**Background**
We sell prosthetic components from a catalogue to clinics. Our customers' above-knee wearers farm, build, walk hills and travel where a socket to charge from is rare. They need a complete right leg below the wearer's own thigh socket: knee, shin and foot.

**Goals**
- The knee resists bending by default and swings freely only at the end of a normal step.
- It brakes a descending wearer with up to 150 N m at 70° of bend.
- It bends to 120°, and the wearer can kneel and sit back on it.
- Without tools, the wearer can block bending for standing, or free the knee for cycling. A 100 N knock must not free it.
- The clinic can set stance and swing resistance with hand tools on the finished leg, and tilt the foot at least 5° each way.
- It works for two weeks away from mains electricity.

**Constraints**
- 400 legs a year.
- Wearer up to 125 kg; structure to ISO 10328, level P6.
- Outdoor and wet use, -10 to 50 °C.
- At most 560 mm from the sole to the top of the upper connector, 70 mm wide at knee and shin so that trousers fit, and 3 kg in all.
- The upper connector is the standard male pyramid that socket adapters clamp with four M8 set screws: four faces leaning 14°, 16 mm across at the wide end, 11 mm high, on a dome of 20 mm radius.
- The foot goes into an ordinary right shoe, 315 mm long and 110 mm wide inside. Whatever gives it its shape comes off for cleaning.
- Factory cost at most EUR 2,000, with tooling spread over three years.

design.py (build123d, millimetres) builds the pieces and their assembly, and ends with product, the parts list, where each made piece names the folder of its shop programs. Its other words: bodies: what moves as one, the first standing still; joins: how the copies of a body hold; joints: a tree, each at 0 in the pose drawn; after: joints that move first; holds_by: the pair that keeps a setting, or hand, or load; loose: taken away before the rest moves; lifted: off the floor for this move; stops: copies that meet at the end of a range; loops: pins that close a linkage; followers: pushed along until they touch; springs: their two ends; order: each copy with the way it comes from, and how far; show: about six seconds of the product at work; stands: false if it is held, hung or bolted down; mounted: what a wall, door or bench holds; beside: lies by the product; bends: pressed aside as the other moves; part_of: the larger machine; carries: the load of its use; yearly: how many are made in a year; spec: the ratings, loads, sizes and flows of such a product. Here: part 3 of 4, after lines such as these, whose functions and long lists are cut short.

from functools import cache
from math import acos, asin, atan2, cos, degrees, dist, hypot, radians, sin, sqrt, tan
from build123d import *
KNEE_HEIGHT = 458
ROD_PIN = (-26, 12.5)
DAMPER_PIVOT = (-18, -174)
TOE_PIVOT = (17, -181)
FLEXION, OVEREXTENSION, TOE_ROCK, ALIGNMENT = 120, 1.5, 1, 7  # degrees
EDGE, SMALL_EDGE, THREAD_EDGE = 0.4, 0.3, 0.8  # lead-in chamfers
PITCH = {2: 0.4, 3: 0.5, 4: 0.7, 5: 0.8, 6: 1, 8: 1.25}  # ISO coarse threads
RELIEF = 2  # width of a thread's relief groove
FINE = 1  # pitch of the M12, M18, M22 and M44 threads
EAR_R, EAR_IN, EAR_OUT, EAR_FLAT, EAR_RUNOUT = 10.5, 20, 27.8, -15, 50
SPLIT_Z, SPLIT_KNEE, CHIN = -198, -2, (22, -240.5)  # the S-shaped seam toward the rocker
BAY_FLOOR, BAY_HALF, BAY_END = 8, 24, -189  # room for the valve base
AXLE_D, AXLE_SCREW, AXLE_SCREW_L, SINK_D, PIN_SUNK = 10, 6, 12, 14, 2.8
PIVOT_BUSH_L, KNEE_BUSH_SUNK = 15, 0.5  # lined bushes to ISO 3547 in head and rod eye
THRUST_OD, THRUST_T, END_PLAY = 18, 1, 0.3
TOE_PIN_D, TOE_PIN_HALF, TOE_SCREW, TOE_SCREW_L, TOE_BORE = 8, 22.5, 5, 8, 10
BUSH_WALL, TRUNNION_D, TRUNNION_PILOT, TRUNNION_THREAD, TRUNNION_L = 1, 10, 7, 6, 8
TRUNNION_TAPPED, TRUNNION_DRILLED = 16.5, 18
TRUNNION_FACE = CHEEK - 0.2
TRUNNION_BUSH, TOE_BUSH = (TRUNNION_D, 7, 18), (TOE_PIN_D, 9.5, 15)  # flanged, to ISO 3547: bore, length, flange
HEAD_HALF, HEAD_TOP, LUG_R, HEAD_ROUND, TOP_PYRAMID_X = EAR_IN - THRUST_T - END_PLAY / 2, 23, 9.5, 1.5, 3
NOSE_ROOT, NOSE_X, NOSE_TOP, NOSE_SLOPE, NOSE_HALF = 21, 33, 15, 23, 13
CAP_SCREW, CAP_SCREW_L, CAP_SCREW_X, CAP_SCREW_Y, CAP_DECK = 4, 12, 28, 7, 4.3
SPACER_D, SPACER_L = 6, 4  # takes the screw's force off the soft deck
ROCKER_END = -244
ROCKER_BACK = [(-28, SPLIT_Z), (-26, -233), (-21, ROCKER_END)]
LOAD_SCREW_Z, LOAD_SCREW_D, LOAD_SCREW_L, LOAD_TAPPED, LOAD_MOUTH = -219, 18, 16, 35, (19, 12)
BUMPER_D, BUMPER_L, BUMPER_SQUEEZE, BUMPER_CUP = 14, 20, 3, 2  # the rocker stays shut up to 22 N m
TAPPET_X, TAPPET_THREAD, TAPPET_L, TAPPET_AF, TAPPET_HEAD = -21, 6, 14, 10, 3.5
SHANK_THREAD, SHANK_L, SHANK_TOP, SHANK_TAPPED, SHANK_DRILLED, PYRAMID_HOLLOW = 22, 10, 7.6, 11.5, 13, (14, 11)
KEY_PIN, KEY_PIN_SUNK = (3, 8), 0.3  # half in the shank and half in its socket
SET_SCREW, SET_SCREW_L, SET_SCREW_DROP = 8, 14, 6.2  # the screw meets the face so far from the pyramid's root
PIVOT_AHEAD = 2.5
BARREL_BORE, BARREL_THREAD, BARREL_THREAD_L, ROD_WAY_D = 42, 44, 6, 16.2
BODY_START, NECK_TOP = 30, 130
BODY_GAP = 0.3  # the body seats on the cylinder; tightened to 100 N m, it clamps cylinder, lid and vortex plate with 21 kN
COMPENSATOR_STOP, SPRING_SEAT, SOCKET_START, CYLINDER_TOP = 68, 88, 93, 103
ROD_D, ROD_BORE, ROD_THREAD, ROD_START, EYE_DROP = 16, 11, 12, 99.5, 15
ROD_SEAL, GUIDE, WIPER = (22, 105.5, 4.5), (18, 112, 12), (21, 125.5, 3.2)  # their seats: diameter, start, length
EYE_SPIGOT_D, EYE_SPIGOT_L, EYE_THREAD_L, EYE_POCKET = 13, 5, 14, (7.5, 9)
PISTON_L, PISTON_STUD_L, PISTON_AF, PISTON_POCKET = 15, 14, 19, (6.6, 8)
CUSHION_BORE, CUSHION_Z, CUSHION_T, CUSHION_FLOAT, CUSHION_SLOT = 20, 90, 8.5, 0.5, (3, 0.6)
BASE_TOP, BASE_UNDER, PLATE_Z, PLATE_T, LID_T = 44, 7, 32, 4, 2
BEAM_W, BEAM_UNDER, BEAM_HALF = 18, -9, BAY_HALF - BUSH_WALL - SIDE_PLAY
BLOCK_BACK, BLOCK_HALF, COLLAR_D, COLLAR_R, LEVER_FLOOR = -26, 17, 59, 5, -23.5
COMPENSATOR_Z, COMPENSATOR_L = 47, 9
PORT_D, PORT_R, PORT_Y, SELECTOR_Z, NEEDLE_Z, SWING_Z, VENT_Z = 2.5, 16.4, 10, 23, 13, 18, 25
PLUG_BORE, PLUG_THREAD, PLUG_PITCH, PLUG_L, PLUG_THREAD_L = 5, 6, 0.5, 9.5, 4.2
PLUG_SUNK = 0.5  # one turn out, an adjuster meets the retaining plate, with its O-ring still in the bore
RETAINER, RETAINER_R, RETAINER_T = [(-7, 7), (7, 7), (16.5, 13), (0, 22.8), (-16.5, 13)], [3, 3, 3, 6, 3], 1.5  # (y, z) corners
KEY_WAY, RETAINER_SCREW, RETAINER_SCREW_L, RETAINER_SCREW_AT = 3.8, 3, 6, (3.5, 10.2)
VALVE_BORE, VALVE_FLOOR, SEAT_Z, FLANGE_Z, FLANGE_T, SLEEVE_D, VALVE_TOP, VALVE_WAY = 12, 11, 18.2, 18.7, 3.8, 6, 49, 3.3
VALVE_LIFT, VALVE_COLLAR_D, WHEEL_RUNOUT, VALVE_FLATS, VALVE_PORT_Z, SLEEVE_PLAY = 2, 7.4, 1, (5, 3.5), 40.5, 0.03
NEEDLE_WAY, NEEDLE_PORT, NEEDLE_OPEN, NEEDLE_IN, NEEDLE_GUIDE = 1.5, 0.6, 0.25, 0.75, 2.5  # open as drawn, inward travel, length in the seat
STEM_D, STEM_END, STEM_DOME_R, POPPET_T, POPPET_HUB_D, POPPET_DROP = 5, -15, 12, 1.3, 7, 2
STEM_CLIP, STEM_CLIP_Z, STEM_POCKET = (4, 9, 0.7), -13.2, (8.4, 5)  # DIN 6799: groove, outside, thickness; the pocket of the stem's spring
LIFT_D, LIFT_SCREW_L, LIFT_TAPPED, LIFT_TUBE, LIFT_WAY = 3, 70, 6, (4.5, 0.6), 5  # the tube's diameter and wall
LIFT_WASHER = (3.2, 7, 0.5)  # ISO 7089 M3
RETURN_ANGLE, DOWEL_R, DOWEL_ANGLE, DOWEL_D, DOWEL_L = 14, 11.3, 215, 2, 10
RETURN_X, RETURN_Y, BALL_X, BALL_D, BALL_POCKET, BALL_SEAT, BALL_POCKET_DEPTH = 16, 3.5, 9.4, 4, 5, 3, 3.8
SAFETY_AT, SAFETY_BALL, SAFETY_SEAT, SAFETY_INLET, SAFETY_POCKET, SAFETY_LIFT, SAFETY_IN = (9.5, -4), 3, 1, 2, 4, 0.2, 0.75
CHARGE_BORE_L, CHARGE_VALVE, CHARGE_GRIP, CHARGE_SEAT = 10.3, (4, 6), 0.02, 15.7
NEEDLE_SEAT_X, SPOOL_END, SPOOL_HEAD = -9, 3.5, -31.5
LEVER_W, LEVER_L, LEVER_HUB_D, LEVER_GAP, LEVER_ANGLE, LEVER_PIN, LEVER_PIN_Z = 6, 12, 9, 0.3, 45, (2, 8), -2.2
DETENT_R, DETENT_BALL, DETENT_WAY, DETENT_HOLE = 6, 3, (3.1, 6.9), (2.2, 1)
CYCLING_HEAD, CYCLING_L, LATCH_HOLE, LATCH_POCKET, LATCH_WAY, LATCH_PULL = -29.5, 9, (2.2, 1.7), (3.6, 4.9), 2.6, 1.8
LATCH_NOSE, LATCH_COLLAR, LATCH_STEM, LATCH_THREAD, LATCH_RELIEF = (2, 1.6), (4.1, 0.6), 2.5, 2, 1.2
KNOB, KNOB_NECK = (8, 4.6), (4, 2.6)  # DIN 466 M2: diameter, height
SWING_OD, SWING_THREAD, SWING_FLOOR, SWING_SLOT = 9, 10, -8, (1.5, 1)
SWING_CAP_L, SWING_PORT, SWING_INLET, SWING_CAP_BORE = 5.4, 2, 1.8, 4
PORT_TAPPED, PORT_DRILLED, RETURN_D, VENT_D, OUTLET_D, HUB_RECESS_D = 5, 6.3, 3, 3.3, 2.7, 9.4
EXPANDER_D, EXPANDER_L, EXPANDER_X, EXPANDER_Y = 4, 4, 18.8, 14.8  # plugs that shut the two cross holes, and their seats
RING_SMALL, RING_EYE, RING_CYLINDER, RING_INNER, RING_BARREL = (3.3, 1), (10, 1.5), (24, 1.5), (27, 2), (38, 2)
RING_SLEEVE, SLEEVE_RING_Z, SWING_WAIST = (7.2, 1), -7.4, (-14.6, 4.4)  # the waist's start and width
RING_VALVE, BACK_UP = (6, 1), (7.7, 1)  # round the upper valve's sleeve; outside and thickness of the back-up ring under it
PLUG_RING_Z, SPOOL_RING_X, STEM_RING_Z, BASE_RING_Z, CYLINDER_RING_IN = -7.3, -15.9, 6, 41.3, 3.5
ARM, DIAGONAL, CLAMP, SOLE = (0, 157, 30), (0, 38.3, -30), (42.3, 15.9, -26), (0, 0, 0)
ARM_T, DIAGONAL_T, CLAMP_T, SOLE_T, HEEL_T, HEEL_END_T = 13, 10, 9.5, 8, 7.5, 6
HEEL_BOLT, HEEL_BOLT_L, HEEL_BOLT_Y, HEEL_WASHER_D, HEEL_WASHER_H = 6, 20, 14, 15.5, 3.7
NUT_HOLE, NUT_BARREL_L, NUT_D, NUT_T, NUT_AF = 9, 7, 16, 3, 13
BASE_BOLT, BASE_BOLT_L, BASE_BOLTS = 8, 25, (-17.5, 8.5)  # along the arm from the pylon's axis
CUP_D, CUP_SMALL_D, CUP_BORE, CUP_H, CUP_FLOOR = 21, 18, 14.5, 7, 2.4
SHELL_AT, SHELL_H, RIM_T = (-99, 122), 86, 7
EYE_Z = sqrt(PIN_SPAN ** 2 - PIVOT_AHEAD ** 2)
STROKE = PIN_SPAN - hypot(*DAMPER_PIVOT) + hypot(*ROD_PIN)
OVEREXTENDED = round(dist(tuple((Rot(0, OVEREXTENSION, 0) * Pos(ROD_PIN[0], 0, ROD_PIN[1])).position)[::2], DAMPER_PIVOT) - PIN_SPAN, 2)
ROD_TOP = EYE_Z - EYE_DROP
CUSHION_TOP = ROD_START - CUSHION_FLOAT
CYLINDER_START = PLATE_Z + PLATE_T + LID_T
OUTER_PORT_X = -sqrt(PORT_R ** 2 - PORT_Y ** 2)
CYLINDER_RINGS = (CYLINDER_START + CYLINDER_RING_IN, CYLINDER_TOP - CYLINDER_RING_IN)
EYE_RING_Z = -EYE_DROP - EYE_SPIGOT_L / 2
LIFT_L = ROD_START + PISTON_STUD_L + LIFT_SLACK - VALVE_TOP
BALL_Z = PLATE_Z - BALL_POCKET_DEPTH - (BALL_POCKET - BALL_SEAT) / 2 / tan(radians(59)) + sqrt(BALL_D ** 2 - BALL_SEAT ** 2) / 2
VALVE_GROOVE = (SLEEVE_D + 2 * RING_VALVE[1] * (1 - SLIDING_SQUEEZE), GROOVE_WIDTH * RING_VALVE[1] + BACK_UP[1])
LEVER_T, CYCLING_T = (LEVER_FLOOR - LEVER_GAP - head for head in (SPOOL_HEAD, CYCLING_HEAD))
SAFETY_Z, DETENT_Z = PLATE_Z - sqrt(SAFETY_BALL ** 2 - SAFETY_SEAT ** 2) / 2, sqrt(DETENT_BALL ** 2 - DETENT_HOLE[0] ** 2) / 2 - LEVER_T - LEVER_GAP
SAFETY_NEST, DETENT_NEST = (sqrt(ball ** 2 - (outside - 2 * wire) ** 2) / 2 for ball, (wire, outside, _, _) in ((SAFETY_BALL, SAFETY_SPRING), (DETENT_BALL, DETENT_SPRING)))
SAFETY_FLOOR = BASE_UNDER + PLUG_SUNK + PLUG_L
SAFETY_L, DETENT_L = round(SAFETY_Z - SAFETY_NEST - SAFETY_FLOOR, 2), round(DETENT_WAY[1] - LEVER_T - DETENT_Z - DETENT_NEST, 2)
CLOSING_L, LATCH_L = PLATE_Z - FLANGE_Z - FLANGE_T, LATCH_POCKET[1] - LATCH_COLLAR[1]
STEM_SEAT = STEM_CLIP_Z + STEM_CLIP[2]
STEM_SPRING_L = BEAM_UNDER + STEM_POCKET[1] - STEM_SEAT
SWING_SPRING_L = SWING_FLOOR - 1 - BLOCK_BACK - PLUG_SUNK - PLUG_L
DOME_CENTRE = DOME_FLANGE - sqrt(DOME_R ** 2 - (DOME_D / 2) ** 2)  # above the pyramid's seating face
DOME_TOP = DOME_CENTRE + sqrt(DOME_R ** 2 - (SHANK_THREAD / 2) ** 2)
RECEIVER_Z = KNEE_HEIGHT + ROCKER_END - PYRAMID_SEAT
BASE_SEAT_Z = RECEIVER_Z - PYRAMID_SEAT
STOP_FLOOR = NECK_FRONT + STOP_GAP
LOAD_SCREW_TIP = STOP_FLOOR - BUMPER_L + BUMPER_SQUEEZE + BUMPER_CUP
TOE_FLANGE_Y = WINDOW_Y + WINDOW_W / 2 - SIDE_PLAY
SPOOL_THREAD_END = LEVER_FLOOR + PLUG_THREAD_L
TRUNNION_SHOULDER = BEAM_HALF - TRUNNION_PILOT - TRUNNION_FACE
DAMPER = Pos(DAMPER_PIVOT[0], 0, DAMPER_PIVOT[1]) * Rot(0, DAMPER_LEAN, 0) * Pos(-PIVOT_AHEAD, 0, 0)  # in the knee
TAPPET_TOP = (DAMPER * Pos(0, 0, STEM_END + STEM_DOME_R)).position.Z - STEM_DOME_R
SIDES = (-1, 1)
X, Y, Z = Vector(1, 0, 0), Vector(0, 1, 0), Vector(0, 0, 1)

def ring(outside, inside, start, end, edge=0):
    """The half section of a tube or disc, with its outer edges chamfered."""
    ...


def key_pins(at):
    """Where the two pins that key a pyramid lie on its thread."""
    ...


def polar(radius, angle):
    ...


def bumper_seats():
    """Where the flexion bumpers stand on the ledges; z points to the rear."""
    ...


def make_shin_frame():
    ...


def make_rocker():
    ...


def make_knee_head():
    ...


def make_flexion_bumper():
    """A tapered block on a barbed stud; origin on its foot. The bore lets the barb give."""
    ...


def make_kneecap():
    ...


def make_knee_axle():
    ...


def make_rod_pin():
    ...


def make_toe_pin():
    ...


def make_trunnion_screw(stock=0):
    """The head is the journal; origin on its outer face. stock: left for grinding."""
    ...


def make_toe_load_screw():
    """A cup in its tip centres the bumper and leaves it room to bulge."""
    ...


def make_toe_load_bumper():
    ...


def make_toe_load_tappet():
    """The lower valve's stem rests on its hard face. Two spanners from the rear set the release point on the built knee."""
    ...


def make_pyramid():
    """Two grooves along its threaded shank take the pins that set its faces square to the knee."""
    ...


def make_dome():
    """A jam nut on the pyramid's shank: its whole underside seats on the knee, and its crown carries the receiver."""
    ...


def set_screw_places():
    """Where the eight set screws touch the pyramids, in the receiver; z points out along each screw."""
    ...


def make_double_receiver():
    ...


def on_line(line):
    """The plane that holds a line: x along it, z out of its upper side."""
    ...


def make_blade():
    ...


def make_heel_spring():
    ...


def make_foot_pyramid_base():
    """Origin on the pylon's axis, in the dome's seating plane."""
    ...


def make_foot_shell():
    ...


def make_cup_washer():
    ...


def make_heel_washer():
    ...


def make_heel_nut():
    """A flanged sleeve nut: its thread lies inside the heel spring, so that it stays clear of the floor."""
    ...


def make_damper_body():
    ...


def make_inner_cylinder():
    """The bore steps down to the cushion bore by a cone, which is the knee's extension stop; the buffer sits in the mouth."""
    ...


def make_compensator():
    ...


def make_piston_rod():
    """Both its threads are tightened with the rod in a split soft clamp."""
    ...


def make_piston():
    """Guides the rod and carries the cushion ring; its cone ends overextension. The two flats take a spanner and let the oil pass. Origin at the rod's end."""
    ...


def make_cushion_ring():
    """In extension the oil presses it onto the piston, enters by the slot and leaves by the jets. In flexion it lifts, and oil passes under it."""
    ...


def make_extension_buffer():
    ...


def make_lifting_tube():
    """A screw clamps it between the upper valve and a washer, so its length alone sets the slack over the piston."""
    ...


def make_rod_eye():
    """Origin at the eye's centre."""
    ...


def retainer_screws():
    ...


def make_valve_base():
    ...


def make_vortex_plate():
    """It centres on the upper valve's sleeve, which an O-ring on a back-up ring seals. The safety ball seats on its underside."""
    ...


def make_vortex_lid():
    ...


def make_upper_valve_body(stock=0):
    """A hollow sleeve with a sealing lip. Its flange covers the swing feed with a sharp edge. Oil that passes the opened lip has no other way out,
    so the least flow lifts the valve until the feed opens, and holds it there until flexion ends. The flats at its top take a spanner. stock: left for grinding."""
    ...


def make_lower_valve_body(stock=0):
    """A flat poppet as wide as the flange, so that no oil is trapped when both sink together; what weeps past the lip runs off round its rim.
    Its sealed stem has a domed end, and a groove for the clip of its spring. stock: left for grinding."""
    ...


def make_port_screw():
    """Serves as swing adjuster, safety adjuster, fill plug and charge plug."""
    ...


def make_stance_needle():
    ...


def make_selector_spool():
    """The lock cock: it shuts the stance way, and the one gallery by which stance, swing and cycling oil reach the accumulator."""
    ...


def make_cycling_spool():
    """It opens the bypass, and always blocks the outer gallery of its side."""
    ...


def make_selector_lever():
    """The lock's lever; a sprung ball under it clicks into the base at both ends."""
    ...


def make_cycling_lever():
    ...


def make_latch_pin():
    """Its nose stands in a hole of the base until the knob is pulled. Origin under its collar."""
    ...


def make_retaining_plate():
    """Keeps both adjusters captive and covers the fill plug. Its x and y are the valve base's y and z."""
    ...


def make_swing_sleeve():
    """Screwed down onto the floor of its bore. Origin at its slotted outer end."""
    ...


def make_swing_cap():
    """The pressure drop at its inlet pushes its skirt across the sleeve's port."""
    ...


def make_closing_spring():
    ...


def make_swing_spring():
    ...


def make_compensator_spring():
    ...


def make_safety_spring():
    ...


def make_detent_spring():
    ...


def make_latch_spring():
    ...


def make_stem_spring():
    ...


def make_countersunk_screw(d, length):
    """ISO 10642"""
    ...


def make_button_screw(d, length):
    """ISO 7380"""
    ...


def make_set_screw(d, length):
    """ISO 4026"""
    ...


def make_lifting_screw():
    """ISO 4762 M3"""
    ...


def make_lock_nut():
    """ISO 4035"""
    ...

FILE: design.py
def make_latch_knob():
    """DIN 466"""
    with BuildPart() as knob:
        revolve(ring(KNOB_NECK[0], LATCH_THREAD, 0, KNOB_NECK[1]))
        revolve(ring(KNOB[0], LATCH_THREAD, KNOB_NECK[1], KNOB[1], SMALL_EDGE))
    return knob.part


def make_stem_clip():
    """DIN 6799; its mouth looks along x."""
    root, outside, thickness = STEM_CLIP
    with BuildPart() as clip:
        revolve(ring(outside, root, 0, thickness))
        Box(outside, 0.85 * root, 3 * thickness, align=(Align.MIN, Align.CENTER, Align.CENTER), mode=Mode.SUBTRACT)
    return clip.part


def make_flanged_bush(bore, length, flange):
    """ISO 3547; origin on the flange's outer face."""
    with BuildPart() as bush:
        revolve(ring(flange, bore, 0, BUSH_WALL, SMALL_EDGE))
        revolve(ring(bore + 2 * BUSH_WALL, bore, 0, length))
    return bush.part


def make_sleeve(bore, outside, length):
    """Bush, washer, spacer, lip seal, plug or pin, standing on z = 0."""
    with BuildPart() as sleeve:
        revolve(ring(outside, bore, 0, length))
    return sleeve.part


def make_o_ring(bore, cord):
    with BuildPart() as o_ring:
        Torus((bore + cord) / 2, cord / 2)
    return o_ring.part


def make_ball(d):
    with BuildPart() as ball:
        Sphere(d / 2)
    return ball.part

# ---- Places
def facing(at, way, x_way=None):
    """Puts a piece's origin at a point, with its z along way."""
    return Plane(origin=at, x_dir=x_way, z_dir=way).location


def crosswise(pivot, y, way):
    """A place on one of the knee's pivots, with z along +y or -y."""
    return KNEE * facing((pivot[0], y, pivot[1]), way * Y, X)


def from_behind(x, y, z, x_way=Z):
    """A place in the valve base for a piece that goes in from the rear."""
    return IN_DAMPER * facing((x, y, z), -X, x_way)


def point(place):
    return list(place.position)


def direction(place):
    return list(Plane(place).z_dir)


KNEE = Pos(0, 0, KNEE_HEIGHT)
IN_DAMPER = KNEE * DAMPER
EYE = IN_DAMPER * Pos(0, 0, EYE_Z)
SCREW_SUNK = SINK_D / 2 - 1.12 * AXLE_SCREW
SET_SCREWS = [Pos(0, 0, RECEIVER_Z) * place * Pos(0, 0, SET_SCREW_L) for place in set_screw_places()]
UNDER_ARM = [on_line(ARM).location * Pos(x, 0, -ARM_T) * Rot(180, 0, 0) for x in BASE_BOLTS]
OVER_CLAMP = [on_line(CLAMP).location * Pos(0, side * HEEL_BOLT_Y, CLAMP_T) for side in SIDES]
UNDER_CLAMP = [on_line(CLAMP).location * Pos(0, side * HEEL_BOLT_Y, -HEEL_T) * Rot(180, 0, 0) for side in SIDES]
ON_CAP = [KNEE * Pos(CAP_SCREW_X, side * CAP_SCREW_Y, NOSE_TOP) for side in SIDES]
PYRAMIDS = [KNEE * Pos(TOP_PYRAMID_X, 0, HEAD_TOP), KNEE * Pos(0, 0, ROCKER_END) * Rot(180, 0, 0)]
LOAD_SCREW = KNEE * facing((LOAD_SCREW_TIP - LOAD_SCREW_L, 0, LOAD_SCREW_Z), -X)
# For walking, the cycling lever (right) leans inward and its cock is shut; the lock lever (left) is down and its cock is open.
SELECTORS = CYCLING, LOCK = from_behind(CYCLING_HEAD, -PORT_Y, SELECTOR_Z, Y + Z), from_behind(SPOOL_HEAD, PORT_Y, SELECTOR_Z, Y - Z)
FILL_PLUG, NEEDLE = (from_behind(BLOCK_BACK + PLUG_SUNK, side * PORT_Y, NEEDLE_Z) for side in SIDES)
SWING_SLEEVE, ADJUSTER = (from_behind(BLOCK_BACK + sunk, 0, SWING_Z) for sunk in (0, PLUG_SUNK))
LATCH, DETENT = CYCLING * Pos(DETENT_R, 0, -CYCLING_T), LOCK * Pos(DETENT_R, 0, DETENT_Z)
CHECK_VALVE, SAFETY_VALVE = IN_DAMPER * Pos(BALL_X, RETURN_Y, BALL_Z), IN_DAMPER * Pos(*SAFETY_AT, SAFETY_Z)
SAFETY_SCREW, CHARGE_PLUG = (IN_DAMPER * facing(at, -Z, X) for at in ((*SAFETY_AT, BASE_UNDER + PLUG_SUNK), (RETURN_X, RETURN_Y, BASE_UNDER)))
PLATE_SEAL = IN_DAMPER * Pos(0, 0, PLATE_Z + PLATE_T - VALVE_GROOVE[1])
LIFTING_HEAD = IN_DAMPER * Pos(0, 0, VALVE_TOP + LIFT_L)
SWING_CAP = from_behind(SWING_FLOOR, 0, SWING_Z)
COMPENSATOR = IN_DAMPER * Pos(0, 0, COMPENSATOR_Z)

if __name__ == "__main__":
    pyramid, dome, trunnion, port_screw = make_pyramid(), make_dome(), make_trunnion_screw(), make_port_screw()
    lever_pin, key_pin, flexion_bumper = make_sleeve(1.2, *LEVER_PIN), make_sleeve(0, *KEY_PIN), make_flexion_bumper()
    retainer_screw = make_button_screw(RETAINER_SCREW, RETAINER_SCREW_L)
    cup_washer, heel_washer, heel_nut = make_cup_washer(), make_heel_washer(), make_heel_nut()
    pivot_screw, heel_bolt = make_countersunk_screw(AXLE_SCREW, AXLE_SCREW_L), make_countersunk_screw(HEEL_BOLT, HEEL_BOLT_L)
    toe_screw, cap_screw = make_button_screw(TOE_SCREW, TOE_SCREW_L), make_button_screw(CAP_SCREW, CAP_SCREW_L)
    base_bolt, set_screw = make_button_screw(BASE_BOLT, BASE_BOLT_L), make_set_screw(SET_SCREW, SET_SCREW_L)
    pivot_bush, thrust_washer = make_sleeve(AXLE_D, AXLE_D + 2 * BUSH_WALL, PIVOT_BUSH_L), make_sleeve(AXLE_D + 0.1, THRUST_OD, THRUST_T)
    trunnion_bush, toe_bush = make_flanged_bush(*TRUNNION_BUSH), make_flanged_bush(*TOE_BUSH)
    spacer, cap_washer, expander = make_sleeve(4.2, SPACER_D, SPACER_L), make_sleeve(4.3, 9, 0.8), make_sleeve(0, EXPANDER_D, EXPANDER_L)
    small_ring, cylinder_ring, barrel_ring = make_o_ring(*RING_SMALL), make_o_ring(*RING_CYLINDER), make_o_ring(*RING_BARREL)
    assembly = Compound(children=[
        Location() * make_blade(),  # Blade-1
        Location() * make_heel_spring(),  # Heel spring-1
        *[place * heel_washer for place in OVER_CLAMP],  # Heel washer
        *[place * Pos(0, 0, HEEL_WASHER_H) * heel_bolt for place in OVER_CLAMP],  # Heel bolt
        *[place * heel_nut for place in UNDER_CLAMP],  # Heel nut
        Pos(0, 0, BASE_SEAT_Z) * make_foot_pyramid_base(),  # Foot pyramid base-1
        *[place * cup_washer for place in UNDER_ARM],  # Cup washer
        *[place * Pos(0, 0, CUP_FLOOR) * base_bolt for place in UNDER_ARM],  # Base bolt
        Pos(*SHELL_AT, 0) * make_foot_shell(),  # Foot shell-1
        Pos(0, 0, RECEIVER_Z) * make_double_receiver(),  # Double receiver-1
        *[place * set_screw for place in SET_SCREWS],  # Set screw
        *[place * pyramid for place in PYRAMIDS],  # Pyramid
        *[place * Pos(at) * key_pin for place in PYRAMIDS for at in key_pins((0, 0, -KEY_PIN[1] - KEY_PIN_SUNK))],  # Key pin
        *[place * dome for place in PYRAMIDS],  # Dome
        KNEE * make_rocker(),  # Rocker-1
        *[crosswise(TOE_PIVOT, side * TOE_FLANGE_Y, -side) * toe_bush for side in SIDES],  # Toe bush
        KNEE * Pos(TAPPET_X, 0, TAPPET_TOP) * make_toe_load_tappet(),  # Toe-load tappet-1
        KNEE * Pos(TAPPET_X, 0, SPLIT_Z) * make_lock_nut(),  # Lock nut-1
        KNEE * facing((STOP_FLOOR + BUMPER_SQUEEZE / 2, 0, LOAD_SCREW_Z), -X) * make_toe_load_bumper(),  # Toe-load bumper-1
        LOAD_SCREW * make_toe_load_screw(),  # Toe-load screw-1
        KNEE * make_shin_frame(),  # Shin frame-1
        crosswise(TOE_PIVOT, 0, 1) * make_toe_pin(),  # Toe pin-1
        *[crosswise(TOE_PIVOT, side * TOE_PIN_HALF, side) * toe_screw for side in SIDES],  # Toe pin screw
        *[crosswise(DAMPER_PIVOT, side * (BAY_HALF - BUSH_WALL), side) * trunnion_bush for side in SIDES],  # Trunnion bush
        *[crosswise(DAMPER_PIVOT, side * TRUNNION_FACE, side) * trunnion for side in SIDES],  # Trunnion screw
        crosswise((0, 0), 0, 1) * make_knee_axle(),  # Knee axle-1
        *[crosswise((0, 0), side * EAR_IN, -side) * thrust_washer for side in SIDES],  # Thrust washer
        *[crosswise((0, 0), side * (EAR_OUT - SCREW_SUNK), side) * pivot_screw for side in SIDES],  # Pivot screw
        KNEE * make_knee_head(),  # Knee head-1
        *[crosswise((0, 0), side * (HEAD_HALF - KNEE_BUSH_SUNK), -side) * pivot_bush for side in SIDES],  # Knee bush
        *[KNEE * seat * flexion_bumper for seat in bumper_seats()],  # Flexion bumper
        crosswise(ROD_PIN, 0, 1) * make_rod_pin(),  # Rod pin-1
        *[crosswise(ROD_PIN, side * (HEAD_HALF - SCREW_SUNK), side) * pivot_screw for side in SIDES],  # Pivot screw
        KNEE * make_kneecap(),  # Kneecap-1
        *[place * spacer for place in ON_CAP],  # Kneecap spacer
        *[place * Pos(0, 0, SPACER_L) * cap_washer for place in ON_CAP],  # Kneecap washer
        *[place * Pos(0, 0, SPACER_L + 0.8) * cap_screw for place in ON_CAP],  # Kneecap screw
        IN_DAMPER * make_valve_base(),  # Valve base-1
        IN_DAMPER * make_lower_valve_body(),  # Lower valve body-1
        IN_DAMPER * Pos(0, 0, STEM_SEAT) * make_stem_spring(),  # Stem spring-1
        IN_DAMPER * Pos(0, 0, STEM_CLIP_Z) * make_stem_clip(),  # Stem clip-1
        IN_DAMPER * make_upper_valve_body(),  # Upper valve body-1
        IN_DAMPER * Pos(0, 0, FLANGE_Z + FLANGE_T) * make_closing_spring(),  # Closing spring-1
        CHECK_VALVE * make_ball(BALL_D),  # Check ball-1
        SAFETY_VALVE * make_ball(SAFETY_BALL),  # Safety ball-1
        IN_DAMPER * Pos(*SAFETY_AT, SAFETY_FLOOR) * make_safety_spring(),  # Safety spring-1
        SAFETY_SCREW * port_screw,  # Safety adjuster-1
        CHARGE_PLUG * Pos(0, 0, -CHARGE_SEAT) * make_sleeve(0, CHARGE_VALVE[0] + CHARGE_GRIP, CHARGE_VALVE[1]),  # Charge valve-1
        CHARGE_PLUG * port_screw,  # Charge plug-1
        IN_DAMPER * Pos(*polar(DOWEL_R, DOWEL_ANGLE), CYLINDER_START - DOWEL_L) * make_sleeve(0, DOWEL_D, DOWEL_L),  # Dowel-1
        IN_DAMPER * Pos(0, 0, PLATE_Z) * make_vortex_plate(),  # Vortex plate-1
        PLATE_SEAL * make_sleeve(SLEEVE_D, *BACK_UP),  # Back-up ring-1
        PLATE_SEAL * Pos(0, 0, (BACK_UP[1] + VALVE_GROOVE[1]) / 2) * make_o_ring(*RING_VALVE),  # Plate O-ring-1
        IN_DAMPER * Pos(0, 0, PLATE_Z + PLATE_T) * make_vortex_lid(),  # Vortex lid-1
        IN_DAMPER * facing((EXPANDER_X, RETURN_Y, VENT_Z), X) * expander,  # Expander plug-1
        IN_DAMPER * facing((OUTER_PORT_X, EXPANDER_Y, SWING_Z), Y) * expander,  # Expander plug-2
        SWING_SLEEVE * make_swing_sleeve(),  # Swing sleeve-1
        SWING_SLEEVE * Pos(0, 0, SLEEVE_RING_Z) * make_o_ring(*RING_SLEEVE),  # Sleeve O-ring-1
        SWING_CAP * make_swing_cap(),  # Swing cap-1
        SWING_CAP * Pos(0, 0, 1) * make_swing_spring(),  # Swing spring-1
        ADJUSTER * port_screw,  # Swing adjuster-1
        FILL_PLUG * port_screw,  # Fill plug-1
        NEEDLE * make_stance_needle(),  # Stance needle-1
        CYCLING * make_cycling_spool(),  # Cycling spool-1
        CYCLING * make_cycling_lever(),  # Cycling lever-1
        LATCH * make_latch_pin(),  # Latch pin-1
        LATCH * Pos(0, 0, LATCH_COLLAR[1]) * make_latch_spring(),  # Latch spring-1
        LATCH * Pos(0, 0, CYCLING_T) * make_latch_knob(),  # Latch knob-1
        LOCK * make_selector_spool(),  # Selector spool-1
        LOCK * make_selector_lever(),  # Selector lever-1
        *[place * facing((0, -LEVER_PIN[1] / 2, LEVER_PIN_Z), Y) * lever_pin for place in SELECTORS],  # Lever pin
        DETENT * make_ball(DETENT_BALL),  # Detent ball-1
        DETENT * Pos(0, 0, DETENT_NEST) * make_detent_spring(),  # Detent spring-1
        IN_DAMPER * facing((BLOCK_BACK - RETAINER_T, 0, 0), X, Y) * make_retaining_plate(),  # Retaining plate-1
        *[from_behind(x - RETAINER_T, y, z) * retainer_screw for x, y, z in retainer_screws()],  # Retainer screw
        *[from_behind(SPOOL_RING_X, side * PORT_Y, SELECTOR_Z) * small_ring for side in SIDES],  # Valve O-ring
        *[place * Pos(0, 0, PLUG_RING_Z) * small_ring for place in (FILL_PLUG, NEEDLE, ADJUSTER)],  # Valve O-ring
        IN_DAMPER * Pos(0, 0, STEM_RING_Z) * small_ring,  # Valve O-ring-6
        SAFETY_SCREW * Pos(0, 0, PLUG_RING_Z) * small_ring,  # Valve O-ring-7
        CHARGE_PLUG * Pos(0, 0, PLUG_RING_Z) * small_ring,  # Valve O-ring-8
        IN_DAMPER * make_inner_cylinder(),  # Inner cylinder-1
        *[IN_DAMPER * Pos(0, 0, z) * cylinder_ring for z in CYLINDER_RINGS],  # Cylinder O-ring
        COMPENSATOR * make_compensator(),  # Compensator-1
        COMPENSATOR * Pos(0, 0, COMPENSATOR_L) * make_compensator_spring(),  # Compensator spring-1
        COMPENSATOR * Pos(0, 0, COMPENSATOR_L / 2) * make_o_ring(*RING_INNER),  # Compensator O-ring-1
        IN_DAMPER * Pos(0, 0, BASE_RING_Z) * barrel_ring,  # Barrel O-ring-1
        COMPENSATOR * Pos(0, 0, COMPENSATOR_L / 2) * barrel_ring,  # Barrel O-ring-2
        IN_DAMPER * make_damper_body(),  # Damper body-1
        IN_DAMPER * Pos(0, 0, ROD_SEAL[1] + 0.25) * make_sleeve(ROD_D - 0.6, ROD_SEAL[0] + 0.2, ROD_SEAL[2] - 0.5),  # Rod seal-1
        IN_DAMPER * Pos(0, 0, GUIDE[1]) * make_sleeve(ROD_D, GUIDE[0], GUIDE[2]),  # Guide bush-1
        IN_DAMPER * Pos(0, 0, WIPER[1] + 0.1) * make_sleeve(ROD_D - 0.6, WIPER[0] + 0.2, WIPER[2] - 0.2),  # Wiper-1
        IN_DAMPER * make_piston_rod(),  # Piston rod-1
        IN_DAMPER * Pos(0, 0, ROD_START) * make_piston(),  # Piston-1
        IN_DAMPER * Pos(0, 0, CUSHION_TOP) * make_cushion_ring(),  # Cushion ring-1
        IN_DAMPER * Pos(0, 0, CUSHION_TOP) * make_extension_buffer(),  # Extension buffer-1
        IN_DAMPER * Pos(0, 0, VALVE_TOP) * make_lifting_tube(),  # Lifting tube-1
        LIFTING_HEAD * make_sleeve(*LIFT_WASHER),  # Lifting washer-1
        LIFTING_HEAD * Pos(0, 0, LIFT_WASHER[2]) * make_lifting_screw(),  # Lifting screw-1
        EYE * make_rod_eye(),  # Rod eye-1
        EYE * Pos(0, 0, EYE_RING_Z) * make_o_ring(*RING_EYE),  # Eye O-ring-1
        crosswise(ROD_PIN, -PIVOT_BUSH_L / 2, 1) * pivot_bush,  # Eye bush-1
    ])

# ---- The product
ALUMINIUM, STAINLESS, HARD_STAINLESS = "aluminium 7075-T6", "stainless steel 303", "stainless steel 420"
PYRAMID_STEEL = HARD_STAINLESS
LAMINATE = "glass-fibre epoxy laminate"  # continuous fibres along each spring, which bear 260 MPa under the wearer
URETHANE = "rubber"
SILVER, HARD_ANODISED, BLADE_PAINT = "aluminium", "#7f7c72 anodised aluminium", "#26333c paint"


def made(folder, material, finish, *threads):
    return {"folder": folder, "material": material, "finish": finish, **({"threads": list(threads)} if threads else {})}


def thread(male, d, pitch, start, end):
    """A planned thread between two points, or between two heights on the piece's axis."""
    start, end = ([0, 0, p] if isinstance(p, (int, float)) else list(p) for p in (start, end))
    return {"male": male, "d": d, "pitch": pitch, "from": start, "to": end}


def socket_thread(x, z, way):
    """The thread that a pyramid screws into."""
    return thread(False, SHANK_THREAD, FINE, (x, 0, z), (x, 0, z + way * SHANK_TAPPED))


def bought(name, material, finish, grams):
    return {"bought": name, "material": material, "finish": finish, "grams": grams}


def spool_thread(head):
    return thread(True, PLUG_THREAD, PLUG_PITCH, head - LEVER_FLOOR + LEVER_GAP, head - SPOOL_THREAD_END)


def o_ring(size, shore):
    return {"bought": "ORING {}x{}".format(*size), "material": f"rubber NBR {shore} Shore A"}


def stainless(name):
    return {"bought": name, "material": "stainless steel 316", "finish": "stainless steel"}


def copies(name, *numbers):
    return [f"{name}-{k}" for k in numbers]


def put(names, way, travel):
    return {"put": [names] if isinstance(names, str) else names, "from": list(way), "travel": travel}


def each_side(name, travel, first=1):
    """Two copies that come from the right and from the left."""
    return [put(f"{name}-{first + k}", side * Y, travel) for k, side in enumerate(SIDES)]


def sealed(name, way, *rings):
    """A piece with its O-rings, as a group of that name."""
    return {"group": name, "steps": [{"put": [name]}, *(put(o, way, 70) for o in rings)]}


def screw_joint(name, on, place, pitch, turn, holds_by):
    return {"name": name, "type": "screw", "on": on, "moves": name, "at": point(place), "axis": direction(place), "pitch": pitch, "range": turn, "holds_by": holds_by}


def alignment(name, on, moves, z, screws, pyramid):
    """A pyramid tilts on its dome once its four set screws are backed off."""
    return {"name": name, "type": "ball", "on": on, "moves": moves, "at": [0, 0, z], "axis": [0, 0, 1],
            "range": {"tilt": [-ALIGNMENT, ALIGNMENT], "lean": [-ALIGNMENT, ALIGNMENT], "turn": [0, 0]},
            "after": {f"set screw {k}": BACKED_OFF for k in screws}, "holds_by": [f"Set screw-{screws[0]}", pyramid]}


def oil(source, sink, opened, shut):
    return {"of": "hydraulic oil", "bar": STANCE_BAR, "in": source, "out": sink, "open": opened, "shut": shut}


BACKED_OFF, LOCKED, FREED = 840, {"flexion lock": -2 * LEVER_ANGLE}, {"cycling mode": -2 * LEVER_ANGLE, "cycling latch": LATCH_PULL}
ROD_WAY, REAR = Vector(direction(IN_DAMPER)), Vector(direction(ADJUSTER))
ARM_WAY, CLAMP_WAY = on_line(ARM).z_dir, on_line(CLAMP).z_dir
PLUG_MALE = thread(True, PLUG_THREAD, PLUG_PITCH, 0, -PLUG_THREAD_L)
ONE_TURN_OUT = 360 * PLUG_SUNK / PLUG_PITCH
IN_CYLINDER, IN_ACCUMULATOR = point(IN_DAMPER * Pos(7, 0, ROD_START / 2)), point(IN_DAMPER * Pos(0, PORT_R, (BASE_TOP + COMPENSATOR_Z) / 2))
STANCE_BAR = 355  # 150 N m on the knee at 70 degrees

product = {
    "name": "Above-knee prosthetic leg with hydraulic knee and blade foot",
    "yearly": 400,
    "pieces": {
        # The two springs are a foot maker's catalogue parts, laminated, graded to the wearer, drilled and painted there.
        "Blade": bought("prosthetic foot blade for walking, glass-fibre epoxy, size 27, 125 kg", LAMINATE, BLADE_PAINT, 345),
        "Heel spring": bought("prosthetic heel spring, glass-fibre epoxy, size 27, 125 kg", LAMINATE, BLADE_PAINT, 93),
        "Heel washer": made("heel_washer", STAINLESS, "stainless steel"),
        "Heel nut": made("heel_nut", STAINLESS, "stainless steel", thread(False, HEEL_BOLT, PITCH[HEEL_BOLT], -NUT_BARREL_L, NUT_T)),
        "Foot pyramid base": made("foot_pyramid_base", PYRAMID_STEEL, "stainless steel"),
        "Cup washer": made("cup_washer", "aluminium 6061-T6", "#c4186c anodised aluminium"),
        "Foot shell": made("foot_shell", URETHANE, "black rubber"),
        "Double receiver": made("double_receiver", PYRAMID_STEEL, "stainless steel"),
        "Pyramid": made("pyramid", PYRAMID_STEEL, "stainless steel", thread(True, SHANK_THREAD, FINE, -SHANK_L, SHANK_TOP)),
        "Dome": made("dome", PYRAMID_STEEL, "stainless steel", thread(False, SHANK_THREAD, FINE, 0, DOME_TOP)),
        "Rocker": made("rocker", ALUMINIUM, SILVER, socket_thread(0, ROCKER_END, 1),
                       thread(False, TAPPET_THREAD, PITCH[TAPPET_THREAD], (TAPPET_X, 0, SPLIT_Z), (TAPPET_X, 0, LOAD_SCREW_Z + LOAD_MOUTH[0] / 2)),
                       thread(False, LOAD_SCREW_D, FINE, *((ROCKER_BACK[0][0] + x, 0, LOAD_SCREW_Z) for x in (LOAD_MOUTH[1], LOAD_TAPPED)))),
        "Toe-load tappet": made("toe_load_tappet", HARD_STAINLESS, "stainless steel",
                                thread(True, TAPPET_THREAD, PITCH[TAPPET_THREAD], -TAPPET_HEAD - RELIEF, -TAPPET_HEAD - TAPPET_L)),
        "Toe-load bumper": made("toe_load_bumper", "TPU", "amber plastic"),
        "Toe-load screw": made("toe_load_screw", STAINLESS, "stainless steel", thread(True, LOAD_SCREW_D, FINE, 0, -LOAD_SCREW_L)),
        "Shin frame": made("shin_frame", ALUMINIUM, SILVER),
        "Toe pin": made("toe_pin", STAINLESS, "stainless steel"),
        "Trunnion screw": made("trunnion_screw", HARD_STAINLESS, "stainless steel",
                               thread(True, TRUNNION_THREAD, PITCH[TRUNNION_THREAD], TRUNNION_SHOULDER - RELIEF, TRUNNION_SHOULDER - TRUNNION_L)),
        "Knee axle": made("knee_axle", HARD_STAINLESS, "stainless steel"),
        "Knee head": made("knee_head", ALUMINIUM, SILVER, socket_thread(TOP_PYRAMID_X, HEAD_TOP, -1)),
        "Flexion bumper": made("flexion_bumper", "TPU", "black plastic"),
        "Rod pin": made("rod_pin", HARD_STAINLESS, "stainless steel"),
        "Kneecap": made("kneecap", URETHANE, "black plastic"),
        "Valve base": made("valve_base", ALUMINIUM, HARD_ANODISED, thread(True, BARREL_THREAD, FINE, BODY_START + RELIEF, BODY_START + BARREL_THREAD_L),
                           thread(False, SWING_THREAD, PLUG_PITCH, (BLOCK_BACK, 0, SWING_Z), (BLOCK_BACK + PORT_TAPPED, 0, SWING_Z)),
                           *(thread(False, PLUG_THREAD, PLUG_PITCH, (x, side * PORT_Y, z), (x + PORT_TAPPED, side * PORT_Y, z))
                             for side in SIDES for x, z in ((LEVER_FLOOR, SELECTOR_Z), (BLOCK_BACK, NEEDLE_Z))),
                           *(thread(False, PLUG_THREAD, PLUG_PITCH, (*at, BASE_UNDER), (*at, BASE_UNDER + PORT_TAPPED)) for at in (SAFETY_AT, (RETURN_X, RETURN_Y))),
                           *(thread(False, TRUNNION_THREAD, PITCH[TRUNNION_THREAD], *((PIVOT_AHEAD, side * (BEAM_HALF - y), 0) for y in (TRUNNION_PILOT, TRUNNION_TAPPED)))
                             for side in SIDES)),
        "Lower valve body": made("lower_valve_body", HARD_STAINLESS, "stainless steel"),
        "Upper valve body": made("upper_valve_body", HARD_STAINLESS, "stainless steel", thread(False, LIFT_D, PITCH[LIFT_D], VALVE_TOP, VALVE_TOP - LIFT_TAPPED)),
        "Closing spring": made("closing_spring", "spring steel", "steel"),
        "Safety spring": made("safety_spring", "spring steel", "steel"),
        "Stem spring": made("stem_spring", "stainless steel 304", "stainless steel"),
        "Vortex plate": made("vortex_plate", "brass C360", "brass"),
        "Vortex lid": made("vortex_lid", ALUMINIUM, HARD_ANODISED),  # brass would be near its yield under the cylinder's rim
        "Swing sleeve": made("swing_sleeve", STAINLESS, "stainless steel", thread(False, PLUG_THREAD, PLUG_PITCH, 0, -PORT_TAPPED),
                             thread(True, SWING_THREAD, PLUG_PITCH, 0, -PLUG_THREAD_L)),
        "Swing cap": made("swing_cap", "brass C360", "brass"),
        "Swing spring": made("swing_spring", "spring steel", "steel"),
        "Swing adjuster": made("port_screw", STAINLESS, "stainless steel", PLUG_MALE),
        "Fill plug": made("port_screw", STAINLESS, "stainless steel", PLUG_MALE),
        "Safety adjuster": made("port_screw", STAINLESS, "stainless steel", PLUG_MALE),
        "Charge plug": made("port_screw", STAINLESS, "stainless steel", PLUG_MALE),
        "Stance needle": made("stance_needle", STAINLESS, "stainless steel", PLUG_MALE),
        "Selector spool": made("selector_spool", STAINLESS, "stainless steel", spool_thread(SPOOL_HEAD)),
        "Selector lever": made("selector_lever", ALUMINIUM, SILVER),
        "Cycling spool": made("cycling_spool", STAINLESS, "stainless steel", spool_thread(CYCLING_HEAD)),
        "Cycling lever": made("cycling_lever", ALUMINIUM, SILVER),
        "Latch pin": made("latch_pin", STAINLESS, "stainless steel", thread(True, LATCH_THREAD, PITCH[LATCH_THREAD], CYCLING_T + LATCH_RELIEF, CYCLING_T + KNOB[1])),
        "Latch spring": made("latch_spring", "stainless steel 304", "stainless steel"),
        "Detent spring": made("detent_spring", "stainless steel 304", "stainless steel"),
        "Retaining plate": made("retaining_plate", "stainless steel 304", "stainless steel"),
        "Inner cylinder": made("inner_cylinder", ALUMINIUM, HARD_ANODISED),
        "Compensator": made("compensator", "acetal (POM)", "white plastic"),
        "Compensator spring": made("compensator_spring", "spring steel", "steel"),
        "Damper body": made("damper_body", ALUMINIUM, HARD_ANODISED, thread(False, BARREL_THREAD, FINE, BODY_START + BODY_GAP, BODY_START + BARREL_THREAD_L)),
        "Piston rod": made("piston_rod", HARD_STAINLESS, "#d2a53c chrome", thread(False, ROD_THREAD, FINE, ROD_START, ROD_START + PISTON_STUD_L + 1.5),
                           thread(False, ROD_THREAD, FINE, ROD_TOP - EYE_SPIGOT_L - 0.5, ROD_TOP - EYE_SPIGOT_L - EYE_THREAD_L - 1.5)),

        "Piston": made("piston", "phosphor bronze", "bronze", thread(True, ROD_THREAD, FINE, 2, PISTON_STUD_L)),
        "Cushion ring": made("cushion_ring", "phosphor bronze", "bronze"),
        "Extension buffer": made("extension_buffer", "TPU", "amber plastic"),
        "Lifting tube": made("lifting_tube", "stainless steel 304", "stainless steel"),
        "Rod eye": made("rod_eye", ALUMINIUM, "black anodised aluminium", thread(True, ROD_THREAD, FINE, *(-EYE_DROP - EYE_SPIGOT_L - z for z in (2, EYE_THREAD_L)))),
        "Heel bolt": stainless(f"ISO10642 M{HEEL_BOLT}x{HEEL_BOLT_L}"),
        "Base bolt": stainless(f"ISO7380 M{BASE_BOLT}x{BASE_BOLT_L}"),
        "Set screw": stainless(f"ISO4026 M{SET_SCREW}x{SET_SCREW_L}"),
        "Toe pin screw": stainless(f"ISO7380 M{TOE_SCREW}x{TOE_SCREW_L}"),
        "Pivot screw": stainless(f"ISO10642 M{AXLE_SCREW}x{AXLE_SCREW_L}"),
        "Kneecap washer": stainless(f"ISO7089 M{CAP_SCREW}"),
        "Kneecap screw": stainless(f"ISO7380 M{CAP_SCREW}x{CAP_SCREW_L}"),
        "Kneecap spacer": bought("round spacer 4.2x6x4", "stainless steel 304", "stainless steel", 0.5),
        "Lock nut": stainless(f"ISO4035 M{TAPPET_THREAD}"),
        "Retainer screw": stainless(f"ISO7380 M{RETAINER_SCREW}x{RETAINER_SCREW_L}"),
        "Lifting screw": stainless(f"ISO4762 M{LIFT_D}x{LIFT_SCREW_L}"),
        "Lifting washer": stainless(f"ISO7089 M{LIFT_D}"),
        "Expander plug": bought("ball expander sealing plug 4x4", STAINLESS, "stainless steel", 0.4),
        "Lever pin": bought("spring pin ISO 8752 2x8", "stainless spring steel 301", "stainless steel", 0.1),
        "Charge valve": bought("press-in check valve insert 4x6, opens at 0.5 bar", STAINLESS, "stainless steel", 0.5),
        "Latch knob": stainless(f"DIN466 M{LATCH_THREAD}"),
        "Stem clip": stainless(f"DIN6799 {STEM_CLIP[0]}"),
        "Key pin": stainless("ISO2338 {}x{}".format(*KEY_PIN)),
        "Dowel": {"bought": f"ISO2338 {DOWEL_D}x{DOWEL_L}"},
        "Check ball": {"bought": f"BALL {BALL_D}"},
        "Safety ball": {"bought": f"BALL {SAFETY_BALL}"},
        "Detent ball": stainless(f"BALL {DETENT_BALL}"),
        "Knee bush": bought("PTFE-lined bronze bush 10x12x15", "phosphor bronze", "bronze", 4),
        "Thrust washer": bought("polymer thrust washer 10x18x1", "acetal (POM)", "black plastic", 0.3),
        "Toe bush": bought("PTFE-lined flanged bronze bush 8x10x9.5", "phosphor bronze", "bronze", 3),
        "Trunnion bush": bought("PTFE-lined flanged bronze bush 10x12x7", "phosphor bronze", "blackened steel", 3),
        "Eye bush": bought("PTFE-lined bronze bush 10x12x15", "phosphor bronze", "bronze", 4),
        "Guide bush": bought("PTFE-lined bronze bush 16x18x12", "phosphor bronze", "bronze", 5),
        "Rod seal": bought("polyurethane rod seal 16x22x4", "TPU", "blue rubber", 0.7),
        "Wiper": bought("polyurethane wiper seal 16x21x3", "TPU", "black rubber", 0.6),
        "Valve O-ring": o_ring(RING_SMALL, 90), "Eye O-ring": o_ring(RING_EYE, 90), "Cylinder O-ring": o_ring(RING_CYLINDER, 90),
        "Compensator O-ring": o_ring(RING_INNER, 70), "Barrel O-ring": o_ring(RING_BARREL, 70), "Sleeve O-ring": o_ring(RING_SLEEVE, 90),
        "Plate O-ring": o_ring(RING_VALVE, 70),  # soft, so that the valve slides lightly; its back-up ring shuts the gap
        "Back-up ring": bought("uncut PTFE back-up ring 6x7.7x1", "PTFE", "white plastic", 0.04),
    },
    "bodies": {
        "head": ["Knee head-1", "Pyramid-1", "Dome-1", "Rod pin-1", "Kneecap-1", *copies("Pivot screw", 3, 4),
                 *(c for name in ("Key pin", "Knee bush", "Kneecap spacer", "Kneecap washer", "Kneecap screw") for c in copies(name, 1, 2))],
        "foot": ["Blade-1", "Heel spring-1", "Foot pyramid base-1",
                 *(c for name in ("Heel washer", "Heel bolt", "Heel nut", "Cup washer", "Base bolt") for c in copies(name, 1, 2))],
        "receiver": ["Double receiver-1"],
        "shell": ["Foot shell-1"],
        **{f"set screw {k}": [f"Set screw-{k}"] for k in range(1, 9)},
        "rocker": ["Rocker-1", "Pyramid-2", "Dome-2", "Toe-load tappet-1", "Lock nut-1", "Toe-load bumper-1", *copies("Toe bush", 1, 2), *copies("Key pin", 3, 4)],
        "toe preload": ["Toe-load screw-1"],
        "shin": ["Shin frame-1", "Toe pin-1", "Knee axle-1",
                 *(c for name in ("Toe pin screw", "Trunnion bush", "Thrust washer", "Pivot screw", "Flexion bumper") for c in copies(name, 1, 2))],
        "damper": ["Valve base-1", "Damper body-1", "Inner cylinder-1", "Vortex plate-1", "Vortex lid-1", "Dowel-1", *copies("Expander plug", 1, 2),
                   "Swing sleeve-1", "Sleeve O-ring-1", "Fill plug-1", "Valve O-ring-3", "Barrel O-ring-1", "Rod seal-1", "Guide bush-1", "Wiper-1",
                   "Closing spring-1", "Swing spring-1", "Compensator spring-1", *copies("Cylinder O-ring", 1, 2), *copies("Trunnion screw", 1, 2),
                   "Safety spring-1", "Plate O-ring-1", "Extension buffer-1", "Retaining plate-1", *copies("Retainer screw", 1, 2),
                   "Back-up ring-1", "Stem spring-1", "Charge valve-1", "Charge plug-1", "Valve O-ring-8"],
        "rod": ["Piston rod-1", "Piston-1", "Rod eye-1", "Eye O-ring-1", "Eye bush-1"],
        "cushion ring": ["Cushion ring-1"],
        "lower valve": ["Lower valve body-1", "Valve O-ring-6", "Stem clip-1"],
        "upper valve": ["Upper valve body-1", "Lifting tube-1", "Lifting washer-1", "Lifting screw-1"],
        "compensator": ["Compensator-1", "Compensator O-ring-1", "Barrel O-ring-2"],
        "swing cap": ["Swing cap-1"],
        "check valve": ["Check ball-1"],
        "safety valve": ["Safety ball-1"],
        "stance yield": ["Stance needle-1", "Valve O-ring-4"],
        "swing setting": ["Swing adjuster-1", "Valve O-ring-5"],
        "safety setting": ["Safety adjuster-1", "Valve O-ring-7"],
        "cycling mode": ["Cycling spool-1", "Cycling lever-1", "Lever pin-1", "Latch spring-1", "Valve O-ring-1"],
        "cycling latch": ["Latch pin-1", "Latch knob-1"],
        "flexion lock": ["Selector spool-1", "Selector lever-1", "Lever pin-2", "Detent spring-1", "Valve O-ring-2"],
        "detent": ["Detent ball-1"],
    },
    # Every thread that is no setting is also locked with anaerobic compound, as are the safety adjuster and the eight set screws once set
    # The expander plugs slide in and are spread by driving their balls home
    "joins": [
        *([f"{name}-{k}", holder, "press"] for k in (1, 2) for name, holder in (
            ("Toe bush", "Rocker-1"), ("Trunnion bush", "Shin frame-1"), ("Knee bush", "Knee head-1"), ("Expander plug", "Valve base-1"))),
        *([bumper, "Shin frame-1", "snap"] for bumper in copies("Flexion bumper", 1, 2)),
        *([f"Lever pin-{k}", f"{cock_name} {part}-1", "press"] for k, cock_name in enumerate(("Cycling", "Selector"), 1) for part in ("spool", "lever")),
        ["Eye bush-1", "Rod eye-1", "press"], ["Guide bush-1", "Damper body-1", "press"], ["Wiper-1", "Damper body-1", "press"],
        ["Dowel-1", "Valve base-1", "press"], ["Charge valve-1", "Valve base-1", "press"],
    ],
    # The leg is passive: the wearer's thigh drives it and oil brakes it. It has no motor, supply, board or cable.
    "joints": [
        # The crank passes its dead centre at 110 degrees. From 100 the two bumpers brake the knee and spring it back; the ledges end flexion.
        {"name": "knee", "type": "hinge", "on": "head", "moves": "shin", "at": point(KNEE), "axis": [0, 1, 0], "range": [-OVEREXTENSION, FLEXION],
         "holds_by": "load", "lifted": True, "after": {"toe pivot": 0}},  # in swing the rocker rests on its heel stop; nothing must move first
        {"name": "toe pivot", "type": "hinge", "on": "shin", "moves": "rocker", "at": point(crosswise(TOE_PIVOT, 0, 1)), "axis": [0, -1, 0], "range": [0, TOE_ROCK],
         "holds_by": "load"},  # the preloaded bumper shuts it, and weight on the toe opens it
        # Toe-load screw, safety adjuster and set screws have no outward stop: their ranges are those of use
        screw_joint("toe preload", "rocker", LOAD_SCREW, FINE, [-540, 720], ["Toe-load screw-1", "Toe-load bumper-1"]),
        alignment("knee alignment", "rocker", "receiver", KNEE_HEIGHT + ROCKER_END - DOME_CENTRE, (1, 2, 3, 4), "Pyramid-2"),
        alignment("foot alignment", "receiver", "foot", BASE_SEAT_Z + DOME_CENTRE, (5, 6, 7, 8), "Foot pyramid base-1"),
        *(screw_joint(f"set screw {k}", "receiver", place, PITCH[SET_SCREW], [0, BACKED_OFF], [f"Set screw-{k}", "Pyramid-2" if k < 5 else "Foot pyramid base-1"])
          for k, place in enumerate(SET_SCREWS, 1)),
        {"name": "shell", "type": "slide", "on": "head", "moves": "shell", "at": [*SHELL_AT, 0], "axis": [0, 1, 0], "range": [0, 100], "loose": True},
        {"name": "damper pivot", "type": "hinge", "on": "shin", "moves": "damper", "at": point(crosswise(DAMPER_PIVOT, 0, 1)), "axis": [0, 1, 0], "range": [-1.5, 11]},
        {"name": "piston", "type": "slide", "on": "damper", "moves": "rod", "at": point(IN_DAMPER * Pos(0, 0, GUIDE[1])), "axis": list(ROD_WAY), "range": [-STROKE, OVEREXTENDED]},
        {"name": "lower valve", "type": "slide", "on": "damper", "moves": "lower valve", "at": point(IN_DAMPER), "axis": list(ROD_WAY), "range": [-POPPET_DROP, 0.1]},
        # The stem spring keeps the lower valve on its tappet, and the closing spring the upper valve on the lower. The lifting washer holds the upper
        # valve back, and so opens the lip, only when toe load and overextension together use up LIFT_SLACK; from then on the flow holds it open.
        {"name": "upper valve", "type": "slide", "on": "lower valve", "moves": "upper valve", "at": point(IN_DAMPER * Pos(0, 0, PLATE_Z)), "axis": list(ROD_WAY),
         "range": [0, VALVE_LIFT], "holds_by": "load"},
        {"name": "compensator", "type": "slide", "on": "damper", "moves": "compensator", "at": point(COMPENSATOR), "axis": list(ROD_WAY),
         "range": [BASE_TOP - COMPENSATOR_Z, COMPENSATOR_STOP - COMPENSATOR_Z - COMPENSATOR_L], "holds_by": "load"},
        {"name": "swing cap", "type": "slide", "on": "damper", "moves": "swing cap", "at": point(SWING_CAP), "axis": list(REAR),
         "range": [0, SWING_SPRING_L + 1 - SWING_CAP_L], "holds_by": "load"},
        {"name": "check valve", "type": "slide", "on": "damper", "moves": "check valve", "at": point(CHECK_VALVE), "axis": list(ROD_WAY),
         "range": [0, PLATE_Z - BALL_Z - BALL_D / 2], "holds_by": "load"},
        {"name": "safety valve", "type": "slide", "on": "damper", "moves": "safety valve", "at": point(SAFETY_VALVE), "axis": list(ROD_WAY),
         "range": [-SAFETY_LIFT, 0], "holds_by": "load"},
        {"name": "cushion ring", "type": "slide", "on": "rod", "moves": "cushion ring", "at": point(IN_DAMPER * Pos(0, 0, CUSHION_TOP)), "axis": list(ROD_WAY),
         "range": [0, CUSHION_FLOAT], "holds_by": "load"},
        screw_joint("stance yield", "damper", NEEDLE, PLUG_PITCH, [-360 * NEEDLE_IN / PLUG_PITCH, ONE_TURN_OUT], ["Valve O-ring-4", "Valve base-1"]),
        screw_joint("swing setting", "damper", ADJUSTER, PLUG_PITCH, [-360, ONE_TURN_OUT], ["Valve O-ring-5", "Swing sleeve-1"]),
        screw_joint("safety setting", "damper", SAFETY_SCREW, PLUG_PITCH, [-360 * SAFETY_IN / PLUG_PITCH, ONE_TURN_OUT], ["Valve O-ring-7", "Valve base-1"]),
        {**screw_joint("cycling mode", "damper", CYCLING, PLUG_PITCH, [-2 * LEVER_ANGLE, 0], ["Latch pin-1", "Valve base-1"]), "after": {"cycling latch": LATCH_PULL}},
        {"name": "cycling latch", "type": "slide", "on": "cycling mode", "moves": "cycling latch", "at": point(LATCH), "axis": list(REAR), "range": [0, LATCH_PULL]},
        screw_joint("flexion lock", "damper", LOCK, PLUG_PITCH, [-2 * LEVER_ANGLE, 0], ["Detent ball-1", "Valve base-1"]),
        {"name": "detent", "type": "slide", "on": "flexion lock", "moves": "detent", "at": point(DETENT), "axis": list(REAR), "range": [-0.2, 0.7]},
    ],
    "followers": [
        {"joint": "lower valve", "between": ["Lower valve body-1", "Toe-load tappet-1"], "toward": -1},
        {"joint": "detent", "between": ["Detent ball-1", "Valve base-1"], "toward": -1},
    ],
    "bends": [[bumper, "Knee head-1"] for bumper in copies("Flexion bumper", 1, 2)],
    "loops": [
        {"between": ["rod", "head"], "at": point(EYE), "axis": [0, 1, 0]},
    ],
    "stops": [
        {"joint": "toe pivot", "at": 0, "between": ["Shin frame-1", "Rocker-1"]},
        {"joint": "upper valve", "at": VALVE_LIFT, "between": ["Upper valve body-1", "Vortex plate-1"]},
        {"joint": "knee", "at": -OVEREXTENSION, "between": ["Piston-1", "Inner cylinder-1"]},
        {"joint": "knee", "at": FLEXION, "between": ["Knee head-1", "Shin frame-1"]},
        {"joint": "cycling latch", "at": 0, "between": ["Latch knob-1", "Cycling lever-1"]},
        {"joint": "cycling latch", "at": LATCH_PULL, "between": ["Latch pin-1", "Cycling lever-1"]},
        {"joint": "stance yield", "at": ONE_TURN_OUT, "between": ["Stance needle-1", "Retaining plate-1"]},
        {"joint": "swing setting", "at": ONE_TURN_OUT, "between": ["Swing adjuster-1", "Retaining plate-1"]},
    ],
    "springs": [
        {"copy": "Closing spring-1", "from": ["upper valve", point(IN_DAMPER * Pos(0, 0, PLATE_Z - CLOSING_L))], "to": ["damper", point(IN_DAMPER * Pos(0, 0, PLATE_Z))]},
        {"copy": "Swing spring-1", "from": ["swing cap", point(SWING_CAP * Pos(0, 0, 1))], "to": ["swing setting", point(ADJUSTER * Pos(0, 0, -PLUG_L))]},
        {"copy": "Compensator spring-1", "from": ["compensator", point(COMPENSATOR * Pos(0, 0, COMPENSATOR_L))], "to": ["damper", point(IN_DAMPER * Pos(0, 0, SPRING_SEAT))]},
        {"copy": "Safety spring-1", "from": ["safety setting", point(SAFETY_SCREW * Pos(0, 0, -PLUG_L))], "to": ["safety valve", point(SAFETY_VALVE * Pos(0, 0, -SAFETY_NEST))]},
        {"copy": "Stem spring-1", "from": ["lower valve", point(IN_DAMPER * Pos(0, 0, STEM_SEAT))], "to": ["damper", point(IN_DAMPER * Pos(0, 0, STEM_SEAT + STEM_SPRING_L))]},
        {"copy": "Latch spring-1", "from": ["cycling latch", point(LATCH * Pos(0, 0, LATCH_COLLAR[1]))], "to": ["cycling mode", point(LATCH * Pos(0, 0, LATCH_POCKET[1]))]},
        {"copy": "Detent spring-1", "from": ["detent", point(DETENT * Pos(0, 0, DETENT_NEST))], "to": ["flexion lock", point(DETENT * Pos(0, 0, DETENT_NEST + DETENT_L))]},
    ],
    "order": [
        sealed("Lower valve body-1", -ROD_WAY, "Valve O-ring-6"), sealed("Inner cylinder-1", ROD_WAY, *copies("Cylinder O-ring", 1, 2)),
        sealed("Compensator-1", ROD_WAY, "Compensator O-ring-1", "Barrel O-ring-2"), sealed("Swing sleeve-1", -REAR, "Sleeve O-ring-1"),
        *(sealed(name, -REAR, f"Valve O-ring-{k}") for k, name in enumerate(("Cycling spool-1", "Selector spool-1"), 1)),
        *(sealed(name, ROD_WAY, f"Valve O-ring-{k}") for k, name in enumerate(("Safety adjuster-1", "Charge plug-1"), 7)),
        {"group": "lever 1", "steps": [{"put": ["Cycling lever-1"]}, put("Latch spring-1", -REAR, 10), put("Latch pin-1", -REAR, 15), put("Latch knob-1", REAR, 10)]},
        {"group": "lever 2", "steps": [{"put": ["Selector lever-1"]}, put("Detent spring-1", -REAR, 10), put("Detent ball-1", -REAR, 10)]},
        {"group": "rod", "steps": [{"put": ["Piston-1"]}, put("Cushion ring-1", ROD_WAY, 20), put("Piston rod-1", ROD_WAY, 20)]},
        *(sealed(name, -REAR, f"Valve O-ring-{k}") for k, name in enumerate(("Fill plug-1", "Stance needle-1", "Swing adjuster-1"), 3)),
        {"group": "body", "steps": [{"put": ["Damper body-1"]}, put("Rod seal-1", ROD_WAY, 30), put("Guide bush-1", ROD_WAY, 25), put("Wiper-1", ROD_WAY, 10)]},
        {"group": "eye", "steps": [{"put": ["Rod eye-1"]}, put("Eye bush-1", Y, 20), put("Eye O-ring-1", -ROD_WAY, 20)]},
